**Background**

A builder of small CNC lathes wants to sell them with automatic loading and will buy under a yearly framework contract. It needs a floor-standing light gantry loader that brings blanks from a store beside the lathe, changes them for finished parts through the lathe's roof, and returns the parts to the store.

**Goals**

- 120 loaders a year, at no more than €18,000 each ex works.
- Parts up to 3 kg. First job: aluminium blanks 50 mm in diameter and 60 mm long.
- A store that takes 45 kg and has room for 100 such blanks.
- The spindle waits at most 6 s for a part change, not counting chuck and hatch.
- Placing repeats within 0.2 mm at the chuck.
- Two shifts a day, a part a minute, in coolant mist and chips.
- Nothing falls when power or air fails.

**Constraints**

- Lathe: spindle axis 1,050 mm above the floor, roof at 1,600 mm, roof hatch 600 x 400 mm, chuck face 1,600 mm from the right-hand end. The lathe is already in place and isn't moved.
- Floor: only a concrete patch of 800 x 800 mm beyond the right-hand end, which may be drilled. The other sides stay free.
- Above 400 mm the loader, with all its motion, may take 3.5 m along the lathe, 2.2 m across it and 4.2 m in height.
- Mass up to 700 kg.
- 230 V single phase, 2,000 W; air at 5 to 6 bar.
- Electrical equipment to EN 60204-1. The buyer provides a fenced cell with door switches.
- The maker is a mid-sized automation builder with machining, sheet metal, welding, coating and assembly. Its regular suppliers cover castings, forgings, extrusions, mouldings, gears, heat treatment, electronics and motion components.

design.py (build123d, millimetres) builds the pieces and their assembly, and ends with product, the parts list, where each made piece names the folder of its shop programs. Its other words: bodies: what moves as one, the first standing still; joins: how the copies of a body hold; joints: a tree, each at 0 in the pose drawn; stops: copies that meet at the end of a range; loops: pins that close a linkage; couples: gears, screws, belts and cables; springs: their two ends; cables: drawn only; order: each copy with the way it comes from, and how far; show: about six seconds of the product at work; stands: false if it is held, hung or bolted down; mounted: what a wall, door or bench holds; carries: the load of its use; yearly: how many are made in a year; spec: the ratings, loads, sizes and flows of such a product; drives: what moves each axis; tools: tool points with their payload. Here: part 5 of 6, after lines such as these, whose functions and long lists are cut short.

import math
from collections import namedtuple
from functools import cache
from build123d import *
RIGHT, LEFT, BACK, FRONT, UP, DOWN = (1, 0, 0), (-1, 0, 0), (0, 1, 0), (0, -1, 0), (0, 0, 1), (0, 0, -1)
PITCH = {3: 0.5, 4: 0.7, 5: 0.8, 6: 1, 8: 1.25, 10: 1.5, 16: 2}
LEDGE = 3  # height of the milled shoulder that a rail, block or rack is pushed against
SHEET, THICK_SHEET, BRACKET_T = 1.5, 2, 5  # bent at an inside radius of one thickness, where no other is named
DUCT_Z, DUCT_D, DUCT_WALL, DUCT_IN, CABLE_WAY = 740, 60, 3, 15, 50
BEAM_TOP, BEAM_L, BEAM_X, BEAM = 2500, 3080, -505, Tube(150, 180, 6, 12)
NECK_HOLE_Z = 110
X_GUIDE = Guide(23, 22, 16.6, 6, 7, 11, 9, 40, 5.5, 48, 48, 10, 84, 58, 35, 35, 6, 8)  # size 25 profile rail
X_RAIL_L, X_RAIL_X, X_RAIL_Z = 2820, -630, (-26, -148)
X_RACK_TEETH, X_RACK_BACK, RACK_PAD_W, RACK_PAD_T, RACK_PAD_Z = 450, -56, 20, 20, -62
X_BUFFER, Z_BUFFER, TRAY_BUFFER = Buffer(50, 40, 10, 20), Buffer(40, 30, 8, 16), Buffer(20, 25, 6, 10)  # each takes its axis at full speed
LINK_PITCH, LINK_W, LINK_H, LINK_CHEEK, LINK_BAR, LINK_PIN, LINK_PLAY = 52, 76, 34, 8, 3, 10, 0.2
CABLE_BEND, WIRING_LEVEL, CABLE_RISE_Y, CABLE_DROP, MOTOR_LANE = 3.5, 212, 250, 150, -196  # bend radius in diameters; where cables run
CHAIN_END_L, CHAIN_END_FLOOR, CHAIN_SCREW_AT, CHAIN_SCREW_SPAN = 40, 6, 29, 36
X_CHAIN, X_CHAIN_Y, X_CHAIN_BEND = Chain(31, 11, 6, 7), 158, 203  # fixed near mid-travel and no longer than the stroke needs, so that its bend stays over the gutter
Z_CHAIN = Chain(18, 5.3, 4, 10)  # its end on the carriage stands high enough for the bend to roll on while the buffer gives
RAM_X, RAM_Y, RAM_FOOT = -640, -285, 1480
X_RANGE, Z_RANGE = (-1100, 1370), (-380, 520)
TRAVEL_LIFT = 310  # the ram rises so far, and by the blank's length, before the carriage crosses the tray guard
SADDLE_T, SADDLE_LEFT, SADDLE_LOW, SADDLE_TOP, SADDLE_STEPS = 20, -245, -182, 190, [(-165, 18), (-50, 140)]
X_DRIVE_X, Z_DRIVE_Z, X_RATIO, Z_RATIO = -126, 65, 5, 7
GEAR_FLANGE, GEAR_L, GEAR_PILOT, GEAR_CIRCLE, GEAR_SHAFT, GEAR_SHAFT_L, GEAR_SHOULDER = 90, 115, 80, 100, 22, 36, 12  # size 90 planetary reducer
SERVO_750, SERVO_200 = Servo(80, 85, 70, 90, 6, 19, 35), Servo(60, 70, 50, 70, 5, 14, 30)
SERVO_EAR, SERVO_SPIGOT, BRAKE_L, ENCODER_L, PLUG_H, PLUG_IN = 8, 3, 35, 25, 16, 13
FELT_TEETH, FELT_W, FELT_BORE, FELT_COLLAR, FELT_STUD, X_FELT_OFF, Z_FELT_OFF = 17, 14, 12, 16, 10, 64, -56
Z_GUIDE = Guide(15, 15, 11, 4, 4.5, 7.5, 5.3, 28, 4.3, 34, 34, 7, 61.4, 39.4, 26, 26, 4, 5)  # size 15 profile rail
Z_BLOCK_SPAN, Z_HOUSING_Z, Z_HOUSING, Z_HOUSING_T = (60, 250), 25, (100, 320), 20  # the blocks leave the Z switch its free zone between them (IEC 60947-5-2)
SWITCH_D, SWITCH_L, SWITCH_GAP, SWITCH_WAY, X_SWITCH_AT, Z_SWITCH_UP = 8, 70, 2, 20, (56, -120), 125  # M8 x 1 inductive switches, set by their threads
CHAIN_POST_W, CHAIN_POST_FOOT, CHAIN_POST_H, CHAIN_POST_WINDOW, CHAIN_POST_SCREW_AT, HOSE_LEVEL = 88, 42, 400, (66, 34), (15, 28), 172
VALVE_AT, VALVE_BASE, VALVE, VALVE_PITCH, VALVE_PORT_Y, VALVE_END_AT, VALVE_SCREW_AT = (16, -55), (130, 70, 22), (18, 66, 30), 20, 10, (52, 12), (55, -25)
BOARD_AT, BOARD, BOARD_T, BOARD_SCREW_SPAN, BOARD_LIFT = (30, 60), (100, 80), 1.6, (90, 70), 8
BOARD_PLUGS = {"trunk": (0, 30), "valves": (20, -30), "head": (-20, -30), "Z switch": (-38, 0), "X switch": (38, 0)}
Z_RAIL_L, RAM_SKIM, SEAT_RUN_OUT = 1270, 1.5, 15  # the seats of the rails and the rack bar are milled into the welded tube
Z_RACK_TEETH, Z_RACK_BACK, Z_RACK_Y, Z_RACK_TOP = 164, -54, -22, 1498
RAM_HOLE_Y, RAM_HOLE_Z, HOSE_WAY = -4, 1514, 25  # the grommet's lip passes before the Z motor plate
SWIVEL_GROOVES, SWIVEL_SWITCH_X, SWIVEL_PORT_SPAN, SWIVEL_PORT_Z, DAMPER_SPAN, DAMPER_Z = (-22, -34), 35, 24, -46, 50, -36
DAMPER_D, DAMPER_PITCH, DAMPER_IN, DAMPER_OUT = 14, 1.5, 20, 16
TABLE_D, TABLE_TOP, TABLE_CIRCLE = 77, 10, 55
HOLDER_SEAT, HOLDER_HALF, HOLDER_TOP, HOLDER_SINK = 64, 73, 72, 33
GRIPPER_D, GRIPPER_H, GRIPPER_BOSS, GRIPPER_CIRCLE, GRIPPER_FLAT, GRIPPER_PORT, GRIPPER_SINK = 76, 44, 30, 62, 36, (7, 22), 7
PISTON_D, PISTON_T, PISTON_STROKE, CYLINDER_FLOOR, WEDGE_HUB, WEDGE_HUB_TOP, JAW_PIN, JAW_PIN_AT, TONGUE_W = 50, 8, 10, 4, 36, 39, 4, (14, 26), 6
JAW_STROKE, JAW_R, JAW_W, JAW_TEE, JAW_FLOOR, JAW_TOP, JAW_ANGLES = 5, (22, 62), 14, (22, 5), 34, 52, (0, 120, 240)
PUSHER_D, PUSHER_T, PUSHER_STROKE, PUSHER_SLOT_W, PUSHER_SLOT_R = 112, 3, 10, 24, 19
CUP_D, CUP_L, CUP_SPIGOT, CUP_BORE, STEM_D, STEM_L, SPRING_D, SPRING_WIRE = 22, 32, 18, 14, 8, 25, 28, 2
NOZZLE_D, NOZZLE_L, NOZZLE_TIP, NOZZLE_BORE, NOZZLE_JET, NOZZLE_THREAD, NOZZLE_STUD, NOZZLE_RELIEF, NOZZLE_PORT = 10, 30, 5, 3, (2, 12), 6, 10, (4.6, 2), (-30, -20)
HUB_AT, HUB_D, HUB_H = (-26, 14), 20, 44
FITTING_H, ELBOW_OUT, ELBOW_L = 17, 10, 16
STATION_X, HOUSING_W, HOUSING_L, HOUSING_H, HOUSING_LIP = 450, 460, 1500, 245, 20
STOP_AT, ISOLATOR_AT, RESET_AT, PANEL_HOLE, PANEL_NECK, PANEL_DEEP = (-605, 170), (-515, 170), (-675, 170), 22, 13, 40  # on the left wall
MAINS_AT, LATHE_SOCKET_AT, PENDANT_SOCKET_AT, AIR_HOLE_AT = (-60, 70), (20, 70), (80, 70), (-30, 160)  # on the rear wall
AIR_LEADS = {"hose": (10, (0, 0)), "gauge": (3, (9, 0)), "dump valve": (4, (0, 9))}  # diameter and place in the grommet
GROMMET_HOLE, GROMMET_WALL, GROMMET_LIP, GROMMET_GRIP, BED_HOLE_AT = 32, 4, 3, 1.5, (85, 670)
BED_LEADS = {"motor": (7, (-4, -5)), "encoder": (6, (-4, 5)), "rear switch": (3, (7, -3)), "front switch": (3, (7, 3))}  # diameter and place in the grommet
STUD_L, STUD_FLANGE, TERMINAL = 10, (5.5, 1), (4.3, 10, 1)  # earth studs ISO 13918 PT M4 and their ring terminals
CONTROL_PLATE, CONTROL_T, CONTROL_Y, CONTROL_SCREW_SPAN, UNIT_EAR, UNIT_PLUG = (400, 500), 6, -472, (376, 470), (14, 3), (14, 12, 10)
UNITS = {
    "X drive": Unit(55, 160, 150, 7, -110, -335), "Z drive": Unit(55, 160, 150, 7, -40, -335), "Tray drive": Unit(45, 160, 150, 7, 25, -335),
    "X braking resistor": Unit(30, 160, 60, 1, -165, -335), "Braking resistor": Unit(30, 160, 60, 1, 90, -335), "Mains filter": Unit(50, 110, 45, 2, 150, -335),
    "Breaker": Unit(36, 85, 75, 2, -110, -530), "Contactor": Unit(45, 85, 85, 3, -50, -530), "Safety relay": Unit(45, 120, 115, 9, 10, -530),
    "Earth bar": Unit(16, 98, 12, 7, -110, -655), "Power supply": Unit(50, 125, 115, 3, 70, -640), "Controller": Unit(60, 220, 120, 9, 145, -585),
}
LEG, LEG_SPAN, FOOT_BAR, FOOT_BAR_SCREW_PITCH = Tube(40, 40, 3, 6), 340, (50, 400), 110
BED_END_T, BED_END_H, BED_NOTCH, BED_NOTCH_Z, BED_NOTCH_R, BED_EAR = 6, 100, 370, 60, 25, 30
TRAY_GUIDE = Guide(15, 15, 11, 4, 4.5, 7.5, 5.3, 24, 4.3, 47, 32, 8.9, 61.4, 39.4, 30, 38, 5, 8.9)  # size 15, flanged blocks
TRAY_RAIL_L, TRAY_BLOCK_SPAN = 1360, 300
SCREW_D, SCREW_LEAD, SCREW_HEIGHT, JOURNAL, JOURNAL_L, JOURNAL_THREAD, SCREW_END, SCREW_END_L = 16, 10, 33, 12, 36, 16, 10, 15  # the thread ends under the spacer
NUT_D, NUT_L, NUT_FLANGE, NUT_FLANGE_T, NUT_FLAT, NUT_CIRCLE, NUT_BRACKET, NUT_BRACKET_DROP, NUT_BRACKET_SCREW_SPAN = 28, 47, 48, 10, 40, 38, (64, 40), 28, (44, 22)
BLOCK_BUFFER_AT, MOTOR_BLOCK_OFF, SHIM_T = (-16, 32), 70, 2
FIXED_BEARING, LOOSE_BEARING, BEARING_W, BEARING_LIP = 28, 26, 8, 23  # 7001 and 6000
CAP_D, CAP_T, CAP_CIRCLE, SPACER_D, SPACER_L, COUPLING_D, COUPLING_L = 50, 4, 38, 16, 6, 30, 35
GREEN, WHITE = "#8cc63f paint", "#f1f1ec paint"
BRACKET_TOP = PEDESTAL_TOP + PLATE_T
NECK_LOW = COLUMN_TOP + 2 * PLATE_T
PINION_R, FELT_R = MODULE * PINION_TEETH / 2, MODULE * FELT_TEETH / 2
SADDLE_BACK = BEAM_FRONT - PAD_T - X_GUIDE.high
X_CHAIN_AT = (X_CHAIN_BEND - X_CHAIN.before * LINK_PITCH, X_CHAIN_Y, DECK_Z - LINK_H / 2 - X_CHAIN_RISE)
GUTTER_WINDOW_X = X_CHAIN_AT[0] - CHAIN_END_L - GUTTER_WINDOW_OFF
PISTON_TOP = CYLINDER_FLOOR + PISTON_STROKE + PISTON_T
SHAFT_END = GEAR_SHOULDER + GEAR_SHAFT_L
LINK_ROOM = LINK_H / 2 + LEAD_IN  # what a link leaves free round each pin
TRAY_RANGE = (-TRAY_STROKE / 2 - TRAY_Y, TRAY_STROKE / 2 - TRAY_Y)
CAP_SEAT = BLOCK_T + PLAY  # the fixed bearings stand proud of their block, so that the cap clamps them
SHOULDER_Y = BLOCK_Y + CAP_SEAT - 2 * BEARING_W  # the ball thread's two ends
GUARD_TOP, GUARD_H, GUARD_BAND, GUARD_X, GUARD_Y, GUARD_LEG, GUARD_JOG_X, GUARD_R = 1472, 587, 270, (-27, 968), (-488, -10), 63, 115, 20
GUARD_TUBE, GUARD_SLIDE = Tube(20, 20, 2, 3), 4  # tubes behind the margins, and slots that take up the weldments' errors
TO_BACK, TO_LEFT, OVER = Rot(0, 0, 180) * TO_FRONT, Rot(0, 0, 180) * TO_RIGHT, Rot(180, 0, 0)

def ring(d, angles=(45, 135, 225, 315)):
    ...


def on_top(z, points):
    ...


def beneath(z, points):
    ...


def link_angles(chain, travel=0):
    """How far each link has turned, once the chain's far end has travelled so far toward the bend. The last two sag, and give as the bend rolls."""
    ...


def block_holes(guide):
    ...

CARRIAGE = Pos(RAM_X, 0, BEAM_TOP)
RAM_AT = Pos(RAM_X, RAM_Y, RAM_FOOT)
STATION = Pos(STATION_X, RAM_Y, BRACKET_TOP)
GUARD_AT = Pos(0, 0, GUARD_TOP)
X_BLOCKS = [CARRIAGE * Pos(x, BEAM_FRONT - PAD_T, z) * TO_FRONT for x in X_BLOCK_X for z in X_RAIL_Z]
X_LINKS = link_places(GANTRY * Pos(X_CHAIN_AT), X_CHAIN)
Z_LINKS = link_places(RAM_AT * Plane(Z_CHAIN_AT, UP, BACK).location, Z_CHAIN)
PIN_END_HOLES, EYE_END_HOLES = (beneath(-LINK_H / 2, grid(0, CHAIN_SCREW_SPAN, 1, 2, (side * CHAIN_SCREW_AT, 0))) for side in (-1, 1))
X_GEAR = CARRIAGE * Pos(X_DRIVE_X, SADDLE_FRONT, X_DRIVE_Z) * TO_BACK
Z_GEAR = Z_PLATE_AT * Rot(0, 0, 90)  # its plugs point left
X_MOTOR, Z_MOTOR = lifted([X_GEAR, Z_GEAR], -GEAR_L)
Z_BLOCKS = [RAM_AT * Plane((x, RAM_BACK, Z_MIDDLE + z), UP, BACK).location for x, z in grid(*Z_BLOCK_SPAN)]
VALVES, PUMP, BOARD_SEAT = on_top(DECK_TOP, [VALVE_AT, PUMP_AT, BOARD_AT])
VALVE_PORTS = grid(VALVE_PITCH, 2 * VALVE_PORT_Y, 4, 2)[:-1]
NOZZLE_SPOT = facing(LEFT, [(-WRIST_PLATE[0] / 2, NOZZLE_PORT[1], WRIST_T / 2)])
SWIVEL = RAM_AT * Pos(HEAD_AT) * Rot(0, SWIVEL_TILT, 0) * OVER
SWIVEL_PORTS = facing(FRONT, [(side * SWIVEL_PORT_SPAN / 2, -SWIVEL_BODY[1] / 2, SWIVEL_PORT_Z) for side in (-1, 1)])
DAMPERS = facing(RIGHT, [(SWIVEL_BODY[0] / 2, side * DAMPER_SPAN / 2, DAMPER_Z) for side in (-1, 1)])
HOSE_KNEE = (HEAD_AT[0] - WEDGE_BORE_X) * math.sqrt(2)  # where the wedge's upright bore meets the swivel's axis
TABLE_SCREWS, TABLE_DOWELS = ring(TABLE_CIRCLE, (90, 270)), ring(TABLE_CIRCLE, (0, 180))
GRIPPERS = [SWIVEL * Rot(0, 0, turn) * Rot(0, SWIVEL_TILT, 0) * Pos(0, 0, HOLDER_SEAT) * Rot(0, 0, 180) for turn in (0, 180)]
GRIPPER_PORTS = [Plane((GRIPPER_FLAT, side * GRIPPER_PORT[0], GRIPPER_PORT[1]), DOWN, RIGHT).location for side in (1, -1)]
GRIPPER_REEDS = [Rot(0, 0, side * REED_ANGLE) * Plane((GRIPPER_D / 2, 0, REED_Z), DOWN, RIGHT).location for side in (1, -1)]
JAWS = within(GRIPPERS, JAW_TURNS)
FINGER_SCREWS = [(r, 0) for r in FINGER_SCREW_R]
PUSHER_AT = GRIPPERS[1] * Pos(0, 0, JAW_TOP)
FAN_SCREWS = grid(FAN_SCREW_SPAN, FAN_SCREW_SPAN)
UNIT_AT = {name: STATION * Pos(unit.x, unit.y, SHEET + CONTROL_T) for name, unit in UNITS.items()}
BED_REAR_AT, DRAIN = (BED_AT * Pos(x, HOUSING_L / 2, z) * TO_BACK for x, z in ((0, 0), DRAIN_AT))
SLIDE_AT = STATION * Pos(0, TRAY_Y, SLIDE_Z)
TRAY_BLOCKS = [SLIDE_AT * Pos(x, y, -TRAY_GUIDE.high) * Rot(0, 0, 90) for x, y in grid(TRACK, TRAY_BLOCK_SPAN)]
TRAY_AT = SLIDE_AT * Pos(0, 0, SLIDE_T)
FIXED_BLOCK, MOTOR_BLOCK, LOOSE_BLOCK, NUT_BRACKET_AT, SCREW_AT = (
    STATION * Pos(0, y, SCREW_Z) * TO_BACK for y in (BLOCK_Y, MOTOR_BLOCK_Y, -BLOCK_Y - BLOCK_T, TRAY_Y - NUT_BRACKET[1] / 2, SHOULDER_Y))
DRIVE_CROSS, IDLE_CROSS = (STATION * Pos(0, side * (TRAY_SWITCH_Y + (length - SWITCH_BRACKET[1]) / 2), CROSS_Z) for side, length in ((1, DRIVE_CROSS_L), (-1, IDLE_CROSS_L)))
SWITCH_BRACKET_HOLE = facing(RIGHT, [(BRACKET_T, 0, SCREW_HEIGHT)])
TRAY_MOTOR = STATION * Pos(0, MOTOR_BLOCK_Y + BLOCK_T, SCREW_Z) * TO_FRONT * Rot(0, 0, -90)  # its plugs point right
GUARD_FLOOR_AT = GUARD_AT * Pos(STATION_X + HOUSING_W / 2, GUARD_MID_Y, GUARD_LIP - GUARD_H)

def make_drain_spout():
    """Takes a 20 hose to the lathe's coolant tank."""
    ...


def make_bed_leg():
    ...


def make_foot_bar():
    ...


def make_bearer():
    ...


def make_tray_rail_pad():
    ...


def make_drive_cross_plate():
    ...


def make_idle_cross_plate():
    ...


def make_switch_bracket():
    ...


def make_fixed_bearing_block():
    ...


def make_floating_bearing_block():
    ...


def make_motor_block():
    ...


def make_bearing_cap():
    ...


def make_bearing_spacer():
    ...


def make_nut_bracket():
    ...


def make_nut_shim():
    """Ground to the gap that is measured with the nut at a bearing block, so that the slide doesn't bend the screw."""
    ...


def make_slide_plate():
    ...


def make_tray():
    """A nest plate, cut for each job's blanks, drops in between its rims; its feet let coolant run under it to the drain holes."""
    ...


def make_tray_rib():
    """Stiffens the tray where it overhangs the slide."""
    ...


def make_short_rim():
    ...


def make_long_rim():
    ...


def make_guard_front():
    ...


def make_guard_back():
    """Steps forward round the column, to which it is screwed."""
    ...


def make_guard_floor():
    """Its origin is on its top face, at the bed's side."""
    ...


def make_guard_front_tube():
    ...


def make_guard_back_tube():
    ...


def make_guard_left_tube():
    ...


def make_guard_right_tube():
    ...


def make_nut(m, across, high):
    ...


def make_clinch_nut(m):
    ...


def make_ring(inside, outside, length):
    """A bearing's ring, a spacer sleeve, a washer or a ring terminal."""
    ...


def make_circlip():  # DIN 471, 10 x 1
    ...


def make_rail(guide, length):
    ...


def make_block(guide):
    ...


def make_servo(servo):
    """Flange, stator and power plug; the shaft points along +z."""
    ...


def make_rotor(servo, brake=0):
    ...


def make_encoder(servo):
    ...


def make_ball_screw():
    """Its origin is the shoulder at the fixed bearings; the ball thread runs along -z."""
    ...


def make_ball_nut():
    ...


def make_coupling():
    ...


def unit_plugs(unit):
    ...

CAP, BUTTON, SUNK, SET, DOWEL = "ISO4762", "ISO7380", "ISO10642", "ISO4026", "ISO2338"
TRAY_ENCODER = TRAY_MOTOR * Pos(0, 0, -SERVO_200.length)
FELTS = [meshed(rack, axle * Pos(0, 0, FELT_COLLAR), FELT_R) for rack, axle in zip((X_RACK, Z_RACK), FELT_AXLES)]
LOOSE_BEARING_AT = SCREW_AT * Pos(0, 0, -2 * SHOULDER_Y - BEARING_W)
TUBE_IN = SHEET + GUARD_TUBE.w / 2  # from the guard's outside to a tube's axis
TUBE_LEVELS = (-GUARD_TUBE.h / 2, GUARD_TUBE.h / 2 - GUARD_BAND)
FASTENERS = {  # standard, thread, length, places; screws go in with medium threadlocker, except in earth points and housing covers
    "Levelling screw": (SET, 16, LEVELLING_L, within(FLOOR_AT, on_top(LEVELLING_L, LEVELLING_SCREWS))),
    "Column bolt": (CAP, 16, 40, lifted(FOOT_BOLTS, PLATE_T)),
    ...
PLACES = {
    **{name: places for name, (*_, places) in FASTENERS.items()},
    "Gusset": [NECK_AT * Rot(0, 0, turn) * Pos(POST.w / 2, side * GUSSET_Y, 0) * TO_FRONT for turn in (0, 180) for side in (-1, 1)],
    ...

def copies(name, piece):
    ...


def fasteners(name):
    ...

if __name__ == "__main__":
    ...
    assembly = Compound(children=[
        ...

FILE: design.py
        DRAIN * Pos(0, 0, BED_END_T) * make_drain_spout(),  # Drain spout-1
        *copies("Bed leg", make_bed_leg()),  # Bed leg
        *copies("Bed nut", make_clinch_nut(6)),  # Bed nut
        *copies("Foot bar", make_foot_bar()),  # Foot bar
        *copies("Bearer", make_bearer()),  # Bearer
        *copies("Tray rail pad", make_tray_rail_pad()),  # Tray rail pad
        DRIVE_CROSS * make_drive_cross_plate(),  # Drive cross plate-1
        IDLE_CROSS * make_idle_cross_plate(),  # Idle cross plate-1
        *copies("Switch bracket", make_switch_bracket()),  # Switch bracket
        *copies("Tray rail", make_rail(TRAY_GUIDE, TRAY_RAIL_L)),  # Tray rail
        *copies("Tray block", make_block(TRAY_GUIDE)),  # Tray block
        FIXED_BLOCK * make_fixed_bearing_block(),  # Fixed bearing block-1
        LOOSE_BLOCK * make_floating_bearing_block(),  # Floating bearing block-1
        MOTOR_BLOCK * make_motor_block(),  # Motor block-1
        FIXED_BLOCK * Pos(0, 0, CAP_SEAT) * make_bearing_cap(),  # Bearing cap-1
        *copies("Fixed bearing outer ring", make_ring(17.2, FIXED_BEARING, BEARING_W)),  # Fixed bearing outer ring
        *copies("Fixed bearing inner ring", make_ring(JOURNAL, 17.1, BEARING_W)),  # Fixed bearing inner ring
        LOOSE_BEARING_AT * make_ring(15.2, LOOSE_BEARING, BEARING_W),  # Floating bearing outer ring-1
        LOOSE_BEARING_AT * make_ring(SCREW_END, 15.1, BEARING_W),  # Floating bearing inner ring-1
        LOOSE_BEARING_AT * Pos(0, 0, -1) * make_circlip(),  # Circlip-1
        SCREW_AT * make_ball_screw(),  # Ball screw-1
        SCREW_AT * Pos(0, 0, 2 * BEARING_W) * make_bearing_spacer(),  # Bearing spacer-1
        SCREW_AT * Pos(0, 0, 2 * BEARING_W + SPACER_L) * make_nut(JOURNAL, 19, 8),  # Lock nut-1
        SCREW_AT * Pos(0, 0, JOURNAL_L + 1) * make_coupling(),  # Coupling-1
        TRAY_MOTOR * make_servo(SERVO_200),  # Tray motor stator-1
        TRAY_MOTOR * make_rotor(SERVO_200),  # Tray motor rotor-1
        TRAY_ENCODER * make_encoder(SERVO_200),  # Tray encoder-1
        NUT_BRACKET_AT * Pos(0, 0, NUT_BRACKET[1]) * make_ball_nut(),  # Ball nut-1
        NUT_BRACKET_AT * make_nut_bracket(),  # Nut bracket-1
        SLIDE_AT * Pos(0, 0, -SHIM_T) * make_nut_shim(),  # Nut shim-1
        SLIDE_AT * make_slide_plate(),  # Slide plate-1
        TRAY_AT * make_tray(),  # Tray-1
        *copies("Tray rib", make_tray_rib()),  # Tray rib
        *copies("Long rim", make_long_rim()),  # Long rim
        *copies("Short rim", make_short_rim()),  # Short rim
        GUARD_AT * make_guard_front(),  # Guard front-1
        GUARD_AT * make_guard_back(),  # Guard back-1
        GUARD_FLOOR_AT * make_guard_floor(),  # Guard floor-1
        *copies("Guard front tube", make_guard_front_tube()),  # Guard front tube
        *copies("Guard back tube", make_guard_back_tube()),  # Guard back tube
        GUARD_AT * Pos(GUARD_X[0] + TUBE_IN, GUARD_Y[0] + SHEET + GUARD_TUBE.w, TUBE_LEVELS[0]) * TO_BACK * make_guard_left_tube(),  # Guard left tube-1
        GUARD_AT * Pos(GUARD_X[1] - TUBE_IN, GUARD_Y[0] + SHEET + GUARD_TUBE.w, TUBE_LEVELS[0]) * TO_BACK * make_guard_right_tube(),  # Guard right tube-1
        *fasteners("Column bolt"),  # Column bolt
        *fasteners("Beam bolt"),  # Beam bolt
        *fasteners("Jack bar screw"),  # Jack bar screw
        *fasteners("Jack screw"),  # Jack screw
        *fasteners("Levelling screw"),  # Levelling screw
        *fasteners("X rail screw"),  # X rail screw
        *fasteners("X rack screw"),  # X rack screw
        *fasteners("X dog screw"),  # X dog screw
        *fasteners("Drip pan screw"),  # Drip pan screw
        *fasteners("Gutter screw"),  # Gutter screw
        *fasteners("Trough end screw"),  # Trough end screw
        *fasteners("Trough front screw"),  # Trough front screw
        *fasteners("Station bolt"),  # Station bolt
        *fasteners("Control plate screw"),  # Control plate screw
        *fasteners("Unit screw"),  # Unit screw
        *fasteners("Earth bolt"),  # Earth bolt
        *fasteners("Earth screw"),  # Earth screw
        *fasteners("Fan screw"),  # Fan screw
        *fasteners("Air unit screw"),  # Air unit screw
        *fasteners("Dump valve screw"),  # Dump valve screw
        *fasteners("Filter screw"),  # Filter screw
        *fasteners("Door screw"),  # Door screw
        *fasteners("Housing end screw"),  # Housing end screw
        *fasteners("Tray rail screw"),  # Tray rail screw
        *fasteners("Block dowel"),  # Block dowel
        *fasteners("Block screw"),  # Block screw
        *fasteners("Bearing cap screw"),  # Bearing cap screw
        *fasteners("Tray motor screw"),  # Tray motor screw
        *fasteners("Switch bracket screw"),  # Switch bracket screw
        *fasteners("Guard screw"),  # Guard screw
        *fasteners("X block screw"),  # X block screw
        *fasteners("Nip guard screw"),  # Nip guard screw
        *fasteners("Z nip guard screw"),  # Z nip guard screw
        *fasteners("Drive post screw"),  # Drive post screw
        *fasteners("Motor plate screw"),  # Motor plate screw
        *fasteners("Reducer screw"),  # Reducer screw
        *fasteners("Motor screw"),  # Motor screw
        *fasteners("Pinion screw"),  # Pinion screw
        *fasteners("Seat dowel"),  # Seat dowel
        *fasteners("Z housing screw"),  # Z housing screw
        *fasteners("Z block screw"),  # Z block screw
        *fasteners("Deck screw"),  # Deck screw
        *fasteners("Chain driver screw"),  # Chain driver screw
        *fasteners("Chain spacer screw"),  # Chain spacer screw
        *fasteners("Chain post screw"),  # Chain post screw
        *fasteners("Valve screw"),  # Valve screw
        *fasteners("Pump screw"),  # Pump screw
        *fasteners("Board screw"),  # Board screw
        *fasteners("Cover screw"),  # Cover screw
        *fasteners("Hood screw"),  # Hood screw
        *fasteners("Z rail screw"),  # Z rail screw
        *fasteners("Rack bar screw"),  # Rack bar screw
        *fasteners("Z rack screw"),  # Z rack screw
        *fasteners("Z dog screw"),  # Z dog screw
        *fasteners("Ram stop screw"),  # Ram stop screw
        *fasteners("Ram cap screw"),  # Ram cap screw
        *fasteners("Chain guide screw"),  # Chain guide screw
        *fasteners("Z chain screw"),  # Z chain screw
        *fasteners("Wrist screw"),  # Wrist screw
        *fasteners("Wedge screw"),  # Wedge screw
        *fasteners("Wrist dowel"),  # Wrist dowel
        *fasteners("Swivel screw"),  # Swivel screw
        *fasteners("Holder dowel"),  # Holder dowel
        *fasteners("Holder screw"),  # Holder screw
        *fasteners("Gripper dowel"),  # Gripper dowel
        *fasteners("Gripper screw"),  # Gripper screw
        *fasteners("Finger dowel"),  # Finger dowel
        *fasteners("Finger screw"),  # Finger screw
        *fasteners("Tray block screw"),  # Tray block screw
        *fasteners("Nut screw"),  # Nut screw
        *fasteners("Nut bracket screw"),  # Nut bracket screw
        *fasteners("Tray pin"),  # Tray pin
        *fasteners("Tray screw"),  # Tray screw
    ])


# ---------------------------------------------------------------- Pieces

def every(*names):
    """The copies of these pieces; a copy's own name stands for itself."""
    return [copy for name in names for copy in ([name] if name[-1].isdigit() else [f"{name}-{k + 1}" for k in range(len(PLACES.get(name, [0])))])]


def some(name, first, last):
    return [f"{name}-{k}" for k in range(first, last + 1)]


def point(place, at=(0, 0, 0)):
    return [round(v, 3) for v in (place * Pos(at)).position]


def heading(place, way=UP):
    return [round(v, 12) for v in (place * Pos(way)).position - place.position]


def made(material, finish, *names):
    return {name: {"folder": name.lower().replace(" ", "_"), "material": material, "finish": finish} for name in names}


def bought(name, material, finish, grams, *threads):
    return {"bought": name, "material": material, "finish": finish, "grams": grams, "threads": [thread for group in threads for thread in group]}


def female(spots, m, depth, pitch=None):
    return [{"male": False, "d": m, "pitch": pitch or PITCH[m], "from": point(spot), "to": point(spot, (0, 0, -depth))} for spot in spots]


def male(m, z0, z1, pitch=None):
    return [{"male": True, "d": m, "pitch": pitch or PITCH[m], "from": [0, 0, z0], "to": [0, 0, z1]}]


def guide_pieces(axis, name, guide, rail_grams, block_grams):
    return {f"{axis} rail": bought(name, "bearing steel", "ground steel", rail_grams),
            f"{axis} block": bought(name, "bearing steel", "ground steel", block_grams, female(block_holes(guide), guide.thread, guide.deep))}


def servo_pieces(axis, name, stator_grams, rotor_grams):
    return {f"{axis} motor stator": bought(name, "steel", "black paint", stator_grams), f"{axis} motor rotor": bought(name, "steel", "bright steel", rotor_grams),
            f"{axis} encoder": bought(name, "PA6", "black plastic", 120)}


def reducer_pieces(axis, ratio):
    name = f"planetary reducer, size 90, {ratio}:1, 5 arcmin, with clamp hub, output bearings and lip seal"
    return {f"{axis} reducer": bought(name, "steel", "aluminium", 2200, female(on_top(0, ring(GEAR_CIRCLE)) + beneath(-GEAR_L, ring(SERVO_750.circle)), 6, 14)),
            f"{axis} reducer output": bought(name, "steel", "bright steel", 1100, female([Pos(0, 0, SHAFT_END)], 8, 19)),
            f"{axis} reducer input": bought(name, "steel", "bright steel", 250)}


def chain_pieces(axis, radius, finish):
    name = f"self-supporting cable chain 28 x 60, pitch {LINK_PITCH}, radius {radius}, with locking end brackets"
    return {f"{axis} chain link": bought(name, "PA6-GF30", finish, 36),
            f"{axis} chain pin end": bought(name, "PA6-GF30", finish, 40, female(PIN_END_HOLES, 5, CHAIN_END_FLOOR)),
            f"{axis} chain eye end": bought(name, "PA6-GF30", finish, 40, female(EYE_END_HOLES, 5, CHAIN_END_FLOOR))}


Z_SERVO = "AC servo motor 230 V 750 W, 2.4 N m, 3000 rpm, absolute encoder, spring brake 24 V 4.5 N m"
SWIVEL_UNIT = "pneumatic rotary table cylinder, two 32 pistons, 180 degrees, 10 N m at 5 bar, 0.3 kg m2 with its shock absorbers, hollow shaft"
GRIPPER_UNIT = "pneumatic three-jaw gripper cylinder, bore 50, 5 mm and 390 N a jaw at 5 bar, with a closing spring that keeps 130 N a jaw without air"
BALL_SCREW_UNIT = f"ball screw and nut 16 x 10, thread {2 * SHOULDER_Y:.0f} long, 10.8 kN"
FELT_UNIT, BEARING_UNIT = "felt oiling pinion, module 2, 17 teeth, on its hollow axle", "angular contact ball bearing 7001, 12 x 28 x 8"
DRIVE_INPUTS = "24 V control supply, quick stop, safe torque off, dynamic brake"
RESISTOR_UNIT, SEAL_STRIP = "braking resistor 50 ohm 100 W, aluminium case, with thermal cut-out", "self-adhesive NBR sponge strip"
PANEL_THREAD = male(PANEL_HOLE, 0, -PANEL_NECK, 1.5)

PIECES = {
    **made("mild steel S235", WHITE, "Floor plate", "Pedestal", "Brace upright", "Brace sill", "Brace knee", "Brace strut", "Brace rung", "Bracket plate",
           "Column foot", "Column", "Cable duct", "Shelf", "Column head", "Beam flange", "Beam neck", "Beam", "Gusset", "Beam end plate", "Rail pad", "Rack pad",
           "Stop lug", "Gutter arm", "Bed front", "Bed rear", "Bed leg", "Foot bar", "Bearer", "Tray rail pad", "Drive cross plate", "Idle cross plate",
           "Jack bar", "Cable collar", "Drain spout"),
    **made("steel DC01", WHITE, "Chain gutter", "Drip pan", "Housing", "Housing front", "Housing rear", "Service cover", "Bed"),
    **made("steel DC01", GREEN, "Trough front", "Left trough end", "Right trough end", "Cover shell", "Cover side", "Cover hood", "Chain guide",
           "Guard front", "Guard back", "Guard floor"),
    **made("mild steel S235", GREEN, "Ram cap", "Guard front tube", "Guard back tube", "Guard left tube", "Guard right tube"),
    **made("steel DC01", "zinc steel", "Nip guard", "Z nip guard"),
    **made("mild steel S235", "zinc steel", "Deck", "Chain post", "Pusher cup", "Pusher disc", "Switch bracket", "X switch dog", "Z switch dog"),
    **made("mild steel S235", "blackened steel", "X motor plate", "Z motor plate", "Pinion washer", "Rack bar", "Ram stop", "Bearing cap", "Nut shim"),
    **made("steel C45", "blackened steel", "Bearing spacer"),
    **made("case-hardening steel 16MnCr5", "blackened steel", "Pinion"),
    **made("alloy steel 42CrMo4", "nickel", "Finger"),
    **made("brass C360", "nickel", "Air nozzle"),
    **made("stainless steel 304", "stainless steel", "Pusher spring"),
    **made("aluminium 6061-T6", WHITE, "Ram", "Ram flange"),
    **made("aluminium 6061-T6", "aluminium", "Saddle", "Drive post", "Adjusting seat", "Z housing", "Wrist plate", "Wrist wedge", "Gripper holder", "Control plate",
           "Fixed bearing block", "Floating bearing block", "Motor block", "Nut bracket", "Slide plate", "Tray", "Long rim", "Short rim", "Tray rib", "Chain spacer"),
    **made("FR4", "green", "Junction board"),

    **{name: {"bought": f"{standard} {'M' * (standard != DOWEL)}{d}x{length}"} for name, (standard, d, length, _) in FASTENERS.items()},
    "Trough nut": {"bought": "CLINCH M6"}, "Bed nut": {"bought": "CLINCH M6"},
    "Housing nut": {"bought": "CLINCH M5"}, "Housing end nut": {"bought": "CLINCH M5"}, "Hood nut": {"bought": "CLINCH M5"},
    "Switch nut": {"bought": "ISO4035 M8x1"}, "Damper nut": {"bought": "ISO4035 M14x1.5"}, "Earth nut": {"bought": "ISO10511 M4"},
    "Wrist washer": {"bought": "ISO7089 M8"}, "Beam washer": {"bought": "ISO7089 M16"},
    "Floating bearing outer ring": {"bought": "BEARING 6000"}, "Floating bearing inner ring": {"bought": "BEARING 6000"},
    "Fixed bearing outer ring": bought(BEARING_UNIT, "bearing steel", "ground steel", 15),
    "Fixed bearing inner ring": bought(BEARING_UNIT, "bearing steel", "ground steel", 7),
    **guide_pieces("X", f"profile rail and carriage 25, standard, {X_RAIL_L} long, 26.5 kN", X_GUIDE, 9050, 510),
    **guide_pieces("Z", f"profile rail and carriage 15, standard, {Z_RAIL_L} long, 11.4 kN", Z_GUIDE, 1840, 180),
    **guide_pieces("Tray", f"profile rail and carriage 15, flanged, {TRAY_RAIL_L} long, 11.4 kN", TRAY_GUIDE, 1970, 170),
    "X rack": bought(f"gear rack, module 2, 24 x 24, {X_RACK_TEETH} teeth, hardened", "steel C45", "blackened steel", 11400),
    "Z rack": bought(f"gear rack, module 2, 24 x 24, {Z_RACK_TEETH} teeth, hardened", "steel C45", "blackened steel", 4100),
    **servo_pieces("X", "AC servo motor 230 V 750 W, 2.4 N m, 3000 rpm, absolute encoder", 1550, 700),
    **servo_pieces("Z", Z_SERVO, 1550, 850),
    **servo_pieces("Tray", "AC servo motor 230 V 200 W, 0.64 N m, 3000 rpm, absolute encoder", 550, 300),
    "Z brake": bought(Z_SERVO, "steel", "black paint", 650),
    **reducer_pieces("X", X_RATIO), **reducer_pieces("Z", Z_RATIO), **chain_pieces("X", 100, "#a9abad plastic"), **chain_pieces("Z", 63, "#dcdcd8 plastic"),
    "Pinion key": bought("parallel key DIN6885 A 6 x 6 x 28, steel C45", "steel C45", "bright steel", 8),
    "Felt axle": bought(FELT_UNIT, "steel", "zinc steel", 40, male(8, 0, -FELT_STUD)),
    "Felt pinion": bought(FELT_UNIT, "felt", "#d9c9a0", 5),
    **{name: bought(f"cellular polyurethane buffer {size.d} x {size.h}, {joules} J, on a steel plate with an M{size.thread} stud", "polyurethane", "#c9772b plastic", grams,
                    male(size.thread, 0, -size.stud))
       for name, size, joules, grams in (("X buffer", X_BUFFER, 150, 100), ("Z buffer", Z_BUFFER, 70, 50), ("Buffer", TRAY_BUFFER, 12, 14))},
    "Ball screw": bought(BALL_SCREW_UNIT, "bearing steel", "bright steel", 1550, male(SCREW_D, 0, -2 * SHOULDER_Y, SCREW_LEAD), male(JOURNAL, JOURNAL_L - JOURNAL_THREAD, JOURNAL_L, 1)),
    "Ball nut": bought(BALL_SCREW_UNIT, "bearing steel", "grey steel", 241, female([Pos(0, 0, NUT_FLANGE_T)], SCREW_D, NUT_L + NUT_FLANGE_T, SCREW_LEAD)),
    "Lock nut": bought("self-locking bearing nut M12 x 1", "steel", "blackened steel", 12, female([OVER], JOURNAL, 8, 1)),
    "Circlip": {**bought("shaft circlip DIN 471 10 x 1, groove 9.6 x 1.1", "spring steel", "blackened steel", 0.5), "flexible": True},
    "Coupling": bought("clamp coupling 30 x 35, bores 10 and 14, 7 N m", "aluminium", "aluminium", 50),
    "Swivel cylinder": bought(SWIVEL_UNIT, "aluminium", "aluminium", 2100, female(DAMPERS, DAMPER_D, DAMPER_IN + 3, DAMPER_PITCH), female(SWIVEL_PORTS, 5, 6)),
    "Swivel table": bought(SWIVEL_UNIT, "steel", "blackened steel", 600, female(on_top(TABLE_TOP, TABLE_SCREWS), 8, 14)),
    "Damper": bought("hydraulic shock absorber M14 x 1.5, 15 J", "steel", "nickel", 45, male(DAMPER_D, -DAMPER_IN, DAMPER_OUT, DAMPER_PITCH)),
    "Gripper": bought(GRIPPER_UNIT, "aluminium", "aluminium", 360, female(GRIPPER_PORTS, 5, 5.5), female([Pos(0, 0, JAW_TOP)], 6, 12)),
    "Gripper piston": bought(GRIPPER_UNIT, "hardened steel", "ground steel", 190),
    "Gripper jaw": bought(GRIPPER_UNIT, "hardened steel", "grey steel", 90, female(on_top(JAW_TOP, FINGER_SCREWS), 5, 10)),
    "Pusher stem": bought("shoulder screw 8 x 25, M6, ISO 7379, 12.9", "steel", "blackened steel", 17, male(6, 0, -11)),
    "Pusher bush": bought("PTFE-lined wrapped plain bush 8 x 10 x 15", "steel", "tin", 3),
    "Air fitting": bought("push-in pneumatic fitting M5, 4 mm tube, straight, 10 bar", "brass", "nickel", 8, male(5, 0, -4)),
    "Air elbow": bought("push-in swivel elbow M5, 4 mm tube, 10 bar", "brass", "nickel", 8, male(5, 0, -4)),
    "Valve island": bought("solenoid valve island 24 V 7 W: one 5/3 with closed centre, two 5/2 with two coils and pilot check valves, one 2/2, hand bleeds, throttled silencers",
                           "aluminium", "aluminium", 800),
    "Dump valve": bought("3/2 solenoid dump and soft-start valve G1/4, 24 V 2 W, normally closed, 10 mm push-in ports, silencer", "aluminium", "grey paint", 250),
    "Air service unit": bought("air filter-regulator G1/4 with lockable shut-off, 10 mm push-in ports, gauge with pressure switch 24 V", "aluminium", "grey paint", 450),
    "Oil pump": bought("battery-driven oil lubricator 125 cm3, two outlets", "PA6", "grey plastic", 420),
    "Proximity switch": bought("inductive proximity switch M8 x 1, 24 V, PNP, 4 mm on all metals", "brass", "nickel", 22, male(SWITCH_D, 0, SWITCH_L, 1)),
    "Reed switch": bought("magnetic cylinder switch 24 V for a 4 mm groove, with its clamp screw", "PA6", "black plastic", 2),
    "Switch hub": bought("sensor splitter 24 V, six keyed sockets, M6 stud", "PA6", "black plastic", 25, male(6, 0, -10)),
    "Board spacer": bought("spacer sleeve 3.2 x 6 x 8, nylon", "PA6", "white plastic", 0.2),
    "X drive": bought(f"servo drive 230 V 750 W, 5.5 A, 17 A peak, {DRIVE_INPUTS}", "PC-ABS V0", "dark grey plastic", 1200),
    "Z drive": bought(f"servo drive 230 V 750 W, 5.5 A, 17 A peak, {DRIVE_INPUTS}, brake output", "PC-ABS V0", "dark grey plastic", 1200),
    "Tray drive": bought(f"servo drive 230 V 200 W, 1.6 A, 5.8 A peak, {DRIVE_INPUTS}", "PC-ABS V0", "dark grey plastic", 850),
    "Braking resistor": bought(RESISTOR_UNIT, "aluminium", "aluminium", 400),
    "X braking resistor": bought(RESISTOR_UNIT, "aluminium", "aluminium", 400),
    "Mains filter": bought("mains filter 250 V 16 A", "steel", "zinc steel", 350),
    "Breaker": bought("circuit breaker, two poles, C16, 230 V", "PA6-GF30 V0", "light grey plastic", 240),
    "Contactor": bought("contactor 230 V 18 A, coil 24 V", "PA6-GF30 V0", "grey plastic", 420),
    "Safety relay": bought("safety relay 24 V, four two-channel inputs, monitored reset, instant and 0.5 s delayed contacts", "PA6-GF30 V0", "yellow plastic", 380),
    "Power supply": bought("enclosed power supply 230 V to 24 V 5 A, 120 W", "aluminium", "aluminium", 600),
    "Controller": bought("motion controller 24 V, EtherCAT, 24 inputs, 16 outputs", "PC-ABS V0", "light grey plastic", 800),
    "Earth bar": bought("earth terminal bar, seven ways, 6 mm2", "brass", "nickel", 200),
    "Earth stud": bought("weld stud M4 x 10, ISO 13918 PT, steel 4.8, copper plated", "mild steel S235", "copper plated steel", 1, male(4, STUD_FLANGE[1], STUD_L)),
    "Earth terminal": bought("earth ring terminal M4, 2.5 mm2", "copper", "tin", 0.6),
    "Emergency stop button": bought("emergency stop switch 24 V, 22 mm hole, latching mushroom head, two NC contacts", "PA6", "red plastic", 56, PANEL_THREAD),
    "Reset button": bought("push-button switch 24 V, 22 mm hole, one NO contact", "PA6", "blue plastic", 30, PANEL_THREAD),
    "Isolator switch": bought("mains isolator switch 230 V 20 A, two poles, 22 mm hole", "PA6-GF30 V0", "yellow plastic", 90, PANEL_THREAD),
    "Mains gland": bought("cable gland M22 x 1.5 with strain relief, cable 10 mm", "PA6", "grey plastic", 14, PANEL_THREAD),
    "Panel socket": bought("keyed circular panel socket M22, 19 poles, 60 V 3 A", "brass", "nickel", 45, PANEL_THREAD),
    "Panel nut": bought("panel lock nut M22 x 1.5", "brass", "nickel", 12, female([OVER], PANEL_HOLE, 6, 1.5)),
    "Fan": bought("fan 80 x 25, 24 V 2 W, M4 inserts", "PBT-GF30", "black plastic", 80, female(beneath(0, FAN_SCREWS), 4, 12)),
    "Air filter": bought("louvred filter grille 110 x 110 for an 80 fan, IP54 with its mat", "ABS", "light grey plastic", 60),
    "Filter mat": bought("air filter mat G3, 82 x 82 x 10", "felt", "white", 3),
    "Door gasket": bought(f"{SEAL_STRIP} 25 x 3, closed cells", "foam", "black rubber", 15),
    "Front seal": bought(f"{SEAL_STRIP} 20 x 3 and 20 x 5, closed cells", "foam", "grey rubber", 20),
    "Rear seal": bought(f"{SEAL_STRIP} 20 x 3 and 20 x 5, closed cells", "foam", "grey rubber", 20),
    "Air grommet": bought("sealing grommet 32 x 1.5 for a hose and two cables", "rubber NBR", "black rubber", 8),
    "Neck grommet": bought("rubber grommet 42 x 50 x 6", "rubber NBR", "black rubber", 12),
    "Ram grommet": bought("rubber grommet 24 x 32 x 8", "rubber NBR", "black rubber", 9),
    "Duct grommet": bought("rubber grommet 60 x 68 x 1.5", "rubber NBR", "black rubber", 13),
    "Bed grommet": bought("slit sealing grommet 32 x 20 for four cables", "rubber NBR", "black rubber", 25),
}
for name, spot, deep in (("Saddle", X_SWITCH_AT, SADDLE_T), ("Z housing", (0, Z_SWITCH_UP), Z_HOUSING_T + LEDGE)):
    PIECES[name]["threads"] = female(on_top(deep, [spot]), SWITCH_D, deep, 1)
PIECES["Switch bracket"]["threads"] = female(SWITCH_BRACKET_HOLE, SWITCH_D, BRACKET_T, 1)
PIECES["Air nozzle"]["threads"] = male(NOZZLE_THREAD, -NOZZLE_RELIEF[1], -NOZZLE_STUD)
PIECES["Wrist plate"]["threads"] = female(NOZZLE_SPOT, NOZZLE_THREAD, NOZZLE_STUD + 2)

# ---------------------------------------------------------------- Bodies and joints

CHAINS = {"X": (X_CHAIN, X_LINKS, "frame"), "Z": (Z_CHAIN, Z_LINKS, "ram")}  # each runs from that body to the carriage
JAW_NUMBERS = range(1, len(JAWS) + 1)


def link_body(axis, k):
    return f"{axis} link {k}" if k else CHAINS[axis][2]


def link_bends(chain, travel=0):
    angles = link_angles(chain, travel)
    return [b - a for a, b in zip([0, *angles], angles)]


def joint(name, kind, on, place, way=UP, **more):
    """A joint that moves the body of its own name, unless told otherwise."""
    return {"name": name, "type": kind, "on": on, "moves": name, "at": point(place), "axis": heading(place, way), **more}


BODIES = {
    "frame": ["Floor plate-1"],
    "carriage": every("Saddle", "X block", "X block screw", "X motor plate", "Z motor plate", "X reducer", "Z reducer", "X motor stator", "Z motor stator", "X encoder",
                      "Z encoder", "Z brake", "Drive post", "Drive post screw", "Motor plate screw", "Reducer screw", "Motor screw", "Felt axle", "Adjusting seat",
                      "Seat dowel", "Z housing", "Z housing screw", "Z block", "Z block screw", "X buffer", "Z buffer", *some("Proximity switch", 1, 2),
                      *some("Switch nut", 1, 2), "Deck", "Deck screw", "Chain post", "Chain post screw", "Chain driver screw", "Valve island", "Valve screw",
                      "Oil pump", "Pump screw", "Junction board", "Board spacer", "Board screw", "Cover shell", "Cover side", "Cover hood", "Cover screw",
                      "Hood nut", "Hood screw", "Nip guard", "Nip guard screw", "Z nip guard", "Z nip guard screw", "X chain eye end", "Z chain eye end",
                      "Chain spacer", "Chain spacer screw"),
    "ram": every("Ram", "Ram flange", "Ram cap", "Ram cap screw", "Ram grommet", "Z rail", "Z rail screw", "Rack bar", "Rack bar screw", "Z rack", "Z rack screw", "Z switch dog",
                 "Z dog screw", "Ram stop", "Ram stop screw", "Chain guide", "Chain guide screw", "Z chain pin end", "Z chain screw", "Wrist plate", "Wrist screw", "Wrist washer", "Wrist dowel",
                 "Wrist wedge", "Wedge screw", "Air nozzle", "Switch hub", "Swivel cylinder", "Swivel screw", "Damper", "Damper nut", "Air fitting", *some("Reed switch", 5, 6)),
    "head": every("Swivel table", "Gripper holder", "Holder dowel", "Holder screw", "Gripper", "Gripper dowel", "Gripper screw", "Air elbow",
                  *some("Reed switch", 1, 4), "Pusher stem", "Pusher spring"),
    "tray": every("Tray", "Long rim", "Short rim", "Tray pin", "Tray screw", "Slide plate", "Tray block", "Tray block screw", "Nut bracket", "Nut bracket screw",
                  "Ball nut", "Nut screw", "Nut shim", "Tray rib"),
    **{f"grip {k}": [f"Gripper piston-{k}"] for k in (1, 2)},
    **{f"jaw {k}": [f"Gripper jaw-{k}", f"Finger-{k}", f"Finger dowel-{k}", *some("Finger screw", 2 * k - 1, 2 * k)] for k in JAW_NUMBERS},
    "pusher": every("Pusher cup", "Pusher disc", "Pusher bush"),
    **{f"{axis} pinion": [f"{axis} reducer output-1", f"Pinion-{k}", f"Pinion key-{k}", f"Pinion washer-{k}", f"Pinion screw-{k}"] for k, axis in enumerate("XZ", 1)},
    **{f"{axis} rotor": [f"{axis} motor rotor-1", f"{axis} reducer input-1"] for axis in "XZ"},
    **{f"{axis} oiler": [f"Felt pinion-{k}"] for k, axis in enumerate("XZ", 1)},
    "tray screw": every("Ball screw", "Fixed bearing inner ring", "Floating bearing inner ring", "Circlip", "Bearing spacer", "Lock nut", "Coupling", "Tray motor rotor"),
    **{link_body(axis, k): [f"{axis} chain link-{k}"] for axis, (chain, *_) in CHAINS.items() for k in range(1, chain.links + 1)},
}

JOINTS = [
    joint("X", "slide", "frame", X_BLOCKS[0], RIGHT, moves="carriage", range=X_RANGE, after={"Z": TRAVEL_LIFT}),  # the controller bars only the crossing of the guard
    joint("Z", "slide", "carriage", Z_BLOCKS[0], RIGHT, moves="ram", range=Z_RANGE),
    joint("swivel", "hinge", "ram", SWIVEL * Pos(0, 0, DAMPER_Z), moves="head", range=(0, 180)),  # its ends are the two dampers, met inside the cylinder
    joint("tray", "slide", "frame", TRAY_BLOCKS[0], RIGHT, range=TRAY_RANGE),
    *[joint(f"grip {k}", "slide", "head", place * Pos(0, 0, PISTON_TOP), DOWN, range=(0, PISTON_STROKE)) for k, place in enumerate(GRIPPERS, 1)],
    *[joint(f"jaw {k}", "slide", "head", place * Pos(GRIPPER_CIRCLE / 2, 0, JAW_FLOOR), LEFT, range=(0, JAW_STROKE)) for k, place in enumerate(JAWS, 1)],
    joint("pusher", "slide", "head", PUSHER_AT * Pos(0, 0, STEM_L), DOWN, range=(0, PUSHER_STROKE)),
    *[joint(f"{axis} pinion", "hinge", "carriage", place) for axis, place in zip("XZ", (X_GEAR, Z_GEAR))],
    *[joint(f"{axis} rotor", "hinge", "carriage", place) for axis, place in zip("XZ", (X_MOTOR, Z_MOTOR))],
    *[joint(f"{axis} oiler", "hinge", "carriage", place) for axis, place in zip("XZ", FELTS)],
    joint("tray screw", "hinge", "frame", SCREW_AT),
    *[joint(link_body(axis, k + 1), "hinge", link_body(axis, k), links[k], FRONT, range=(-bend if k < chain.links - 2 else -2 * chain.sag, 180 / chain.arc - bend), limp=True)
      for axis, (chain, links, _) in CHAINS.items() for k, bend in enumerate(link_bends(chain))],
]

LOOPS = [
    *[{"between": [f"grip {k // 3 + 1}", f"jaw {k + 1}"], "type": "slot", "at": point(place, (JAW_PIN_AT[0], 0, JAW_PIN_AT[1])), "axis": heading(place, BACK),
       "along": heading(place, Vector(-JAW_STROKE, 0, PISTON_STROKE).normalized())} for k, place in enumerate(JAWS)],
    *[{"between": [link_body(axis, chain.links), "carriage"], "at": point(links[chain.links]), "axis": heading(links[0], FRONT)} for axis, (chain, links, _) in CHAINS.items()],
]

COUPLES = [
    *[couple for k, (axis, ratio) in enumerate((("X", X_RATIO), ("Z", Z_RATIO)), 1) for couple in (
        {"follows": f"{axis} pinion", "drive": axis, "ratio": (-1) ** k * math.degrees(1 / PINION_R), "between": [f"Pinion-{k}", f"{axis} rack-1"]},
        {"follows": f"{axis} oiler", "drive": axis, "ratio": (-1) ** k * math.degrees(1 / FELT_R), "between": [f"Felt pinion-{k}", f"{axis} rack-1"]},
        {"follows": f"{axis} rotor", "drive": f"{axis} pinion", "ratio": ratio, "between": [f"{axis} reducer input-1", f"{axis} reducer output-1"], "unit": True})],
    {"follows": "tray screw", "drive": "tray", "ratio": -360 / SCREW_LEAD, "between": ["Ball screw-1", "Ball nut-1"], "unit": True},
]

STOPS = [
    *[{"joint": "X", "at": at, "between": [f"X buffer-{k}", f"Stop lug-{k}"]} for k, at in enumerate(X_RANGE, 1)],
    *[{"joint": "Z", "at": at, "between": [f"Ram stop-{k}", f"Z buffer-{k}"]} for k, at in enumerate(Z_RANGE, 1)],
    *[{"joint": "tray", "at": at, "between": ["Nut bracket-1", f"Buffer-{k}"]} for k, at in enumerate(TRAY_RANGE, 1)],
    *[{"joint": f"grip {k}", "at": at, "between": [f"Gripper piston-{k}", f"Gripper-{k}"]} for k in (1, 2) for at in (0, PISTON_STROKE)],
    {"joint": "pusher", "at": 0, "between": ["Pusher cup-1", "Pusher stem-1"]},
    {"joint": "pusher", "at": PUSHER_STROKE, "between": ["Pusher cup-1", "Gripper-2"]},
]

# Servos: rated torque through the gearing drawn, at 95% (ball screw 90%), and three times that at the peak; the controller holds the tray to 1200 rpm.
# Cylinders: rated at 5 bar, peak at 6; a gripper's piston is left 60% by the friction of its wedge. The Z brake holds 1260 N.
# While the X or Z switch sees a dog, that axis is held to DOG_SPEED; one that arrives faster gets a quick stop.
DRIVES = [
    {"joint": "X", "by": ["X motor stator-1", "X motor rotor-1"], "rated": 450, "peak": 1350, "speed": 1570},
    {"joint": "Z", "by": ["Z motor stator-1", "Z motor rotor-1"], "rated": 630, "peak": 1900, "speed": 1120, "brake": True},
    {"joint": "swivel", "by": ["Swivel cylinder-1", "Swivel table-1"], "rated": 10, "peak": 12, "speed": 300},
    {"joint": "tray", "by": ["Tray motor stator-1", "Tray motor rotor-1"], "rated": 360, "peak": 1080, "speed": 200},
    *[{"joint": f"grip {k}", "by": [f"Gripper-{k}", f"Gripper piston-{k}"], "rated": 590, "peak": 700, "speed": 100} for k in (1, 2)],
]


def joined(how, first, *others):
    return [[a, b, how] for a in every(first) for b in every(*others)]


def paired(how, firsts, seconds):
    return [[a, b, how] for a, b in zip(firsts, seconds, strict=True)]


JOINS = [  # welds are MIG fillets on tube and plate, TIG stitches on sheet and aluminium, tight TIG seams round the bed, capacitor discharge at the studs
    *joined("weld", "Floor plate", "Pedestal", "Brace upright", "Brace sill", "Brace knee"),
    *joined("weld", "Brace upright", "Pedestal", "Brace sill", "Brace rung"),
    *joined("weld", "Brace strut", "Brace knee", "Brace rung", "Bracket plate"),
    *joined("weld", "Brace knee", "Brace sill"), *joined("weld", "Pedestal", "Bracket plate"),
    *joined("weld", "Column", "Column foot", "Column head", "Shelf", "Cable duct"),
    *joined("weld", "Beam", "Beam neck", "Gusset", "Beam end plate", "Rail pad", "Rack pad", "Stop lug", "Gutter arm"),
    *joined("weld", "Beam neck", "Beam flange", "Gusset"), *joined("weld", "Chain gutter", "Gutter arm"),
    *joined("weld", "Cover shell", "Cover side"), *joined("weld", "Ram", "Ram flange"), *joined("weld", "Pusher cup", "Pusher disc"),
    *paired("weld", every("Housing front", "Housing rear", "Service cover", "Bed leg-1"), every("Earth stud")),
    *joined("weld", "Bed", "Bearer", "Bed front", "Bed rear", "Bed leg", "Cable collar", "Housing"), *joined("weld", "Bed rear", "Drain spout"),
    *joined("weld", "Bearer", "Drive cross plate", "Idle cross plate"),
    *paired("weld", every("Bearer"), every("Tray rail pad")), *paired("weld", every("Bed leg"), sorted(every("Foot bar") * 2)),
    *joined("weld", "Tray", "Long rim", "Short rim", "Tray rib"),
    *paired("glue", every("Housing front", "Housing rear", "Service cover"), every("Front seal", "Rear seal", "Door gasket")),
    *joined("weld", "Guard front", "Guard back", "Guard floor", "Guard front tube", "Guard left tube", "Guard right tube"),
    *joined("weld", "Guard back", "Guard floor", "Guard back tube"),
    *joined("press", "Cover hood", "Hood nut"), *joined("press", "Housing front", *some("Housing end nut", 1, 3)), *joined("press", "Housing rear", *some("Housing end nut", 4, 6)),
    *joined("press", "Left trough end", *some("Trough nut", 1, 3)), *joined("press", "Right trough end", *some("Trough nut", 4, 6)),
    *joined("press", "Housing", *some("Housing nut", 1, 10)), *joined("press", "Housing rear", *some("Housing nut", 11, 18)), *joined("press", "Bed", "Bed nut", "Bed grommet"),
    *joined("press", "Pusher cup", "Pusher bush"), *joined("press", "Adjusting seat", "Seat dowel"), *joined("press", "Slide plate", "Tray pin"),
    *joined("press", "Drive cross plate", *some("Block dowel", 1, 4)), *joined("press", "Idle cross plate", *some("Block dowel", 5, 6)),
    *joined("press", "Ram flange", *some("Wrist dowel", 1, 2)), *joined("press", "Wrist wedge", *some("Wrist dowel", 3, 5)),
    *joined("press", "Gripper holder", "Holder dowel-1", "Gripper dowel-1", "Gripper dowel-3"),  # a cylinder's second dowel is shut in between its blind hole and the slot
    *joined("press", "Ball screw", "Floating bearing inner ring", "Fixed bearing inner ring"),  # the journals are k5, drawn at their nominal size
    *joined("clamp", "Coupling", "Ball screw", "Tray motor rotor"),  # coupling, reducer hubs and reed switches have clamp screws of their own, left undrawn
    *joined("clamp", "X reducer input", "X motor rotor"), *joined("clamp", "Z reducer input", "Z motor rotor"),
    *paired("clamp", every("Reed switch"), sorted(every("Gripper", "Swivel cylinder") * 2)),
]

# ---------------------------------------------------------------- Cables and hoses


def laid(body, place, d, corners):
    """Points along straight runs, with a bend at each corner."""
    spots = [(place * Pos(corner)).position for corner in corners]
    ways = [(b - a).normalized() for a, b in zip(spots, spots[1:])]
    through = [(spots[0], ways[0])]
    for corner, a, b in zip(spots[1:], ways, ways[1:]):
        back = CABLE_BEND * d * math.tan(math.radians(a.get_angle(b)) / 2)
        through += [(corner - a * back, a), (corner + b * back, b)]
    return [[body, [round(v, 2) for v in spot], [round(v, 4) for v in way]] for spot, way in [*through, (spots[-1], ways[-1])]]


def through_chain(axis, lane):
    links = CHAINS[axis][1]
    return [[link_body(axis, k), point(link, (LINK_PITCH / 2, lane, 0)), heading(link, RIGHT)] for k, link in enumerate(links[:-1], 1)]


def cable(d, colour, *runs):
    return {"d": d, "finish": f"{colour} plastic", "through": [spot for run in runs for spot in run]}


def local(frame, place, at=(0, 0, 0)):
    return point(frame.inverse() * place, at)


def plug(name, k):
    """The top of a control unit's plug, in the station."""
    unit = UNITS[name]
    return local(STATION, UNIT_AT[name], (*unit_plugs(unit)[k], unit.h + UNIT_PLUG[2]))


def board_plug(name):
    return point(BOARD_SEAT, (*BOARD_PLUGS[name], BOARD_LIFT + BOARD_T))


def over(spot, z):
    return spot[0], spot[1], z


def jumper(d, colour, a, b, level=None):
    level = level or max(a[2], b[2], UNITS["Controller"].h + UNIT_PLUG[2]) + (CABLE_BEND + 1) * d
    return cable(d, colour, laid("frame", STATION, d, [a, over(a, level), over(b, level), b]))


def wall_lead(d, colour, place, depths, end):
    """From a part in the housing's wall straight in, across to a plug, and down on it; from the rear wall it passes between the legs."""
    start, clear = (local(STATION, place, (0, 0, -depth)) for depth in depths)
    across = [(end[0] / 2, CABLE_RISE_Y, WIRING_LEVEL), (end[0] / 2, -LEG_SPAN, WIRING_LEVEL), over(end, WIRING_LEVEL)] if start[1] > 0 else [over(end, start[2])]
    return cable(d, colour, laid("frame", STATION, d, [start, clear, *across, end]))


def trunk(k, d, colour, start, end):
    """From the station through the duct, up the column, under the gutter, along the X chain and up through the deck."""
    (a, b), lane = ring(CABLE_WAY / 2, [60 * k])[0], (2.5 - k) * 9.5
    x, _, z = start[-1]
    to_duct = [(x, a - RAM_Y - CABLE_DROP, z), (x, a - RAM_Y, DUCT_Z - BRACKET_TOP + b)] if z > DUCT_Z - BRACKET_TOP else []
    low = [point(STATION, spot) for spot in start + to_duct]
    neck, level, y = NECK_LOW + NECK_HOLE_Z - a, BEAM_TOP + X_CHAIN_AT[2], X_CHAIN_Y + lane
    column = [(b, a, DUCT_Z + b), (b, a, neck), (b, y, neck), (GUTTER_WINDOW_X, y, neck), (GUTTER_WINDOW_X, y, level), (X_CHAIN_AT[0] - CHAIN_END_L, y, level)]
    out = local(CARRIAGE, X_LINKS[-1], (CHAIN_END_L, lane, 0))
    return cable(d, colour, laid("frame", Pos(), d, low + column), through_chain("X", lane), laid("carriage", CARRIAGE, d, [out, *end(out[1], out[2])]))


def motor_trunk(k, d, colour, drive, number, motor_plug, level):
    tip, start = local(CARRIAGE, motor_plug), plug(drive, number)
    last = [(MOTOR_LANE, tip[1], level), tip] if level == tip[2] else [(MOTOR_LANE, tip[1], level), over(tip, 0), tip]
    return trunk(k, d, colour, [start, over(start, WIRING_LEVEL + 12 * (5 - number))],
                 lambda y, z: [(0, y, z), (z - level, y, level), (MOTOR_LANE, y, level), *last])


def bed_hole(lead):
    return [middle + off for middle, off in zip(BED_HOLE_AT, BED_LEADS[lead][1])]


def tray_lead(lead, colour, number, motor_plug):
    start, tip, hole, d = plug("Tray drive", number), local(STATION, motor_plug), bed_hole(lead), BED_LEADS[lead][0]
    return cable(d, colour, laid("frame", STATION, d, [start, over(start, WIRING_LEVEL), over(hole, WIRING_LEVEL), over(hole, tip[2]), tip]))


def from_outside(lead, start):
    """From the air units across the rear wall, and in through their grommet."""
    x, z = (middle + off for middle, off in zip(AIR_HOLE_AT, AIR_LEADS[lead][1]))
    return [start, (x, start[1], z), (x, HOUSING_L / 3, z)]


def air_lead(lead, colour, start, end):
    d = AIR_LEADS[lead][0]
    return cable(d, colour, laid("frame", STATION, d, [*from_outside(lead, start), (0, CABLE_RISE_Y, WIRING_LEVEL), over(end, WIRING_LEVEL), end]))


def up_the_ram(k, d, low, end):
    """From the wrist up the ram, over the Z chain and back to a port or plug on the deck."""
    (a, b), lane = ring(15 * (k < 7), [360 * k / 7])[0], (k - 3.5) * 7
    mouth, out = local(RAM_AT, Z_LINKS[0], (LINK_ROOM, lane, 0)), local(CARRIAGE, Z_LINKS[-1], (CHAIN_END_L, lane, 0))
    y, height = RAM_HOLE_Y + a, RAM_HOLE_Z + b
    return [*laid("ram", RAM_AT, d, [*low, (low[-1][0], y, height), (mouth[0], y, height), over(mouth, height), mouth]), *through_chain("Z", lane),
            *laid("carriage", CARRIAGE, d, [out, over(out, HOSE_LEVEL), (out[0], SADDLE_BACK + 15, HOSE_LEVEL), over(end, HOSE_LEVEL), end])]


def hose(k, low, head=()):
    port = point(VALVES, (*VALVE_PORTS[k], VALVE_BASE[2] + VALVE[2] + PLUG_H))
    return cable(4, "white", head, up_the_ram(k, 4, [*low, over(low[-1], 80)], port))


def through_swivel(gripper, d, corners, u, y):
    """From a gripper into the holder's bore; gives that run, and the corners that follow it in the wrist."""
    u, y = (-u, y) if gripper else (u, -y)
    run = [*(point(GRIPPERS[gripper], corner) for corner in corners), point(SWIVEL, (u, y, TABLE_TOP))]
    return laid("head", Pos(), d, run), [local(RAM_AT, SWIVEL, (u, y, w)) for w in (DAMPER_Z, HOSE_KNEE)]


def gripper_hose(gripper, side):
    mouth, u, y = point(GRIPPER_PORTS[side], (ELBOW_L, 0, ELBOW_OUT)), 3, 5.5 * (-1) ** side
    head, wrist = through_swivel(gripper, 4, [mouth, (mouth[0], y, mouth[0] - HOLDER_SEAT + u * math.sqrt(2))], u, y)
    return hose(2 * gripper + side, wrist, head)


def to_hub(k, corners):
    level = 6 * k - 2
    return laid("ram", RAM_AT, 2.5, [*corners, over(corners[-1], level), (HUB_AT[0] + HUB_D / 2, HUB_AT[1], level)])


def gripper_lead(gripper, side):
    u, y, x = 6.5, 1.5 * (-1) ** side, 56
    head, wrist = through_swivel(gripper, 2.5, [point(GRIPPER_REEDS[side]), point(GRIPPER_REEDS[side], (0, 0, 32)), (x + 6, y, x + 6 - HOLDER_SEAT + u * math.sqrt(2))], u, y)
    return cable(2.5, "grey", head, to_hub(2 * gripper + side, wrist))
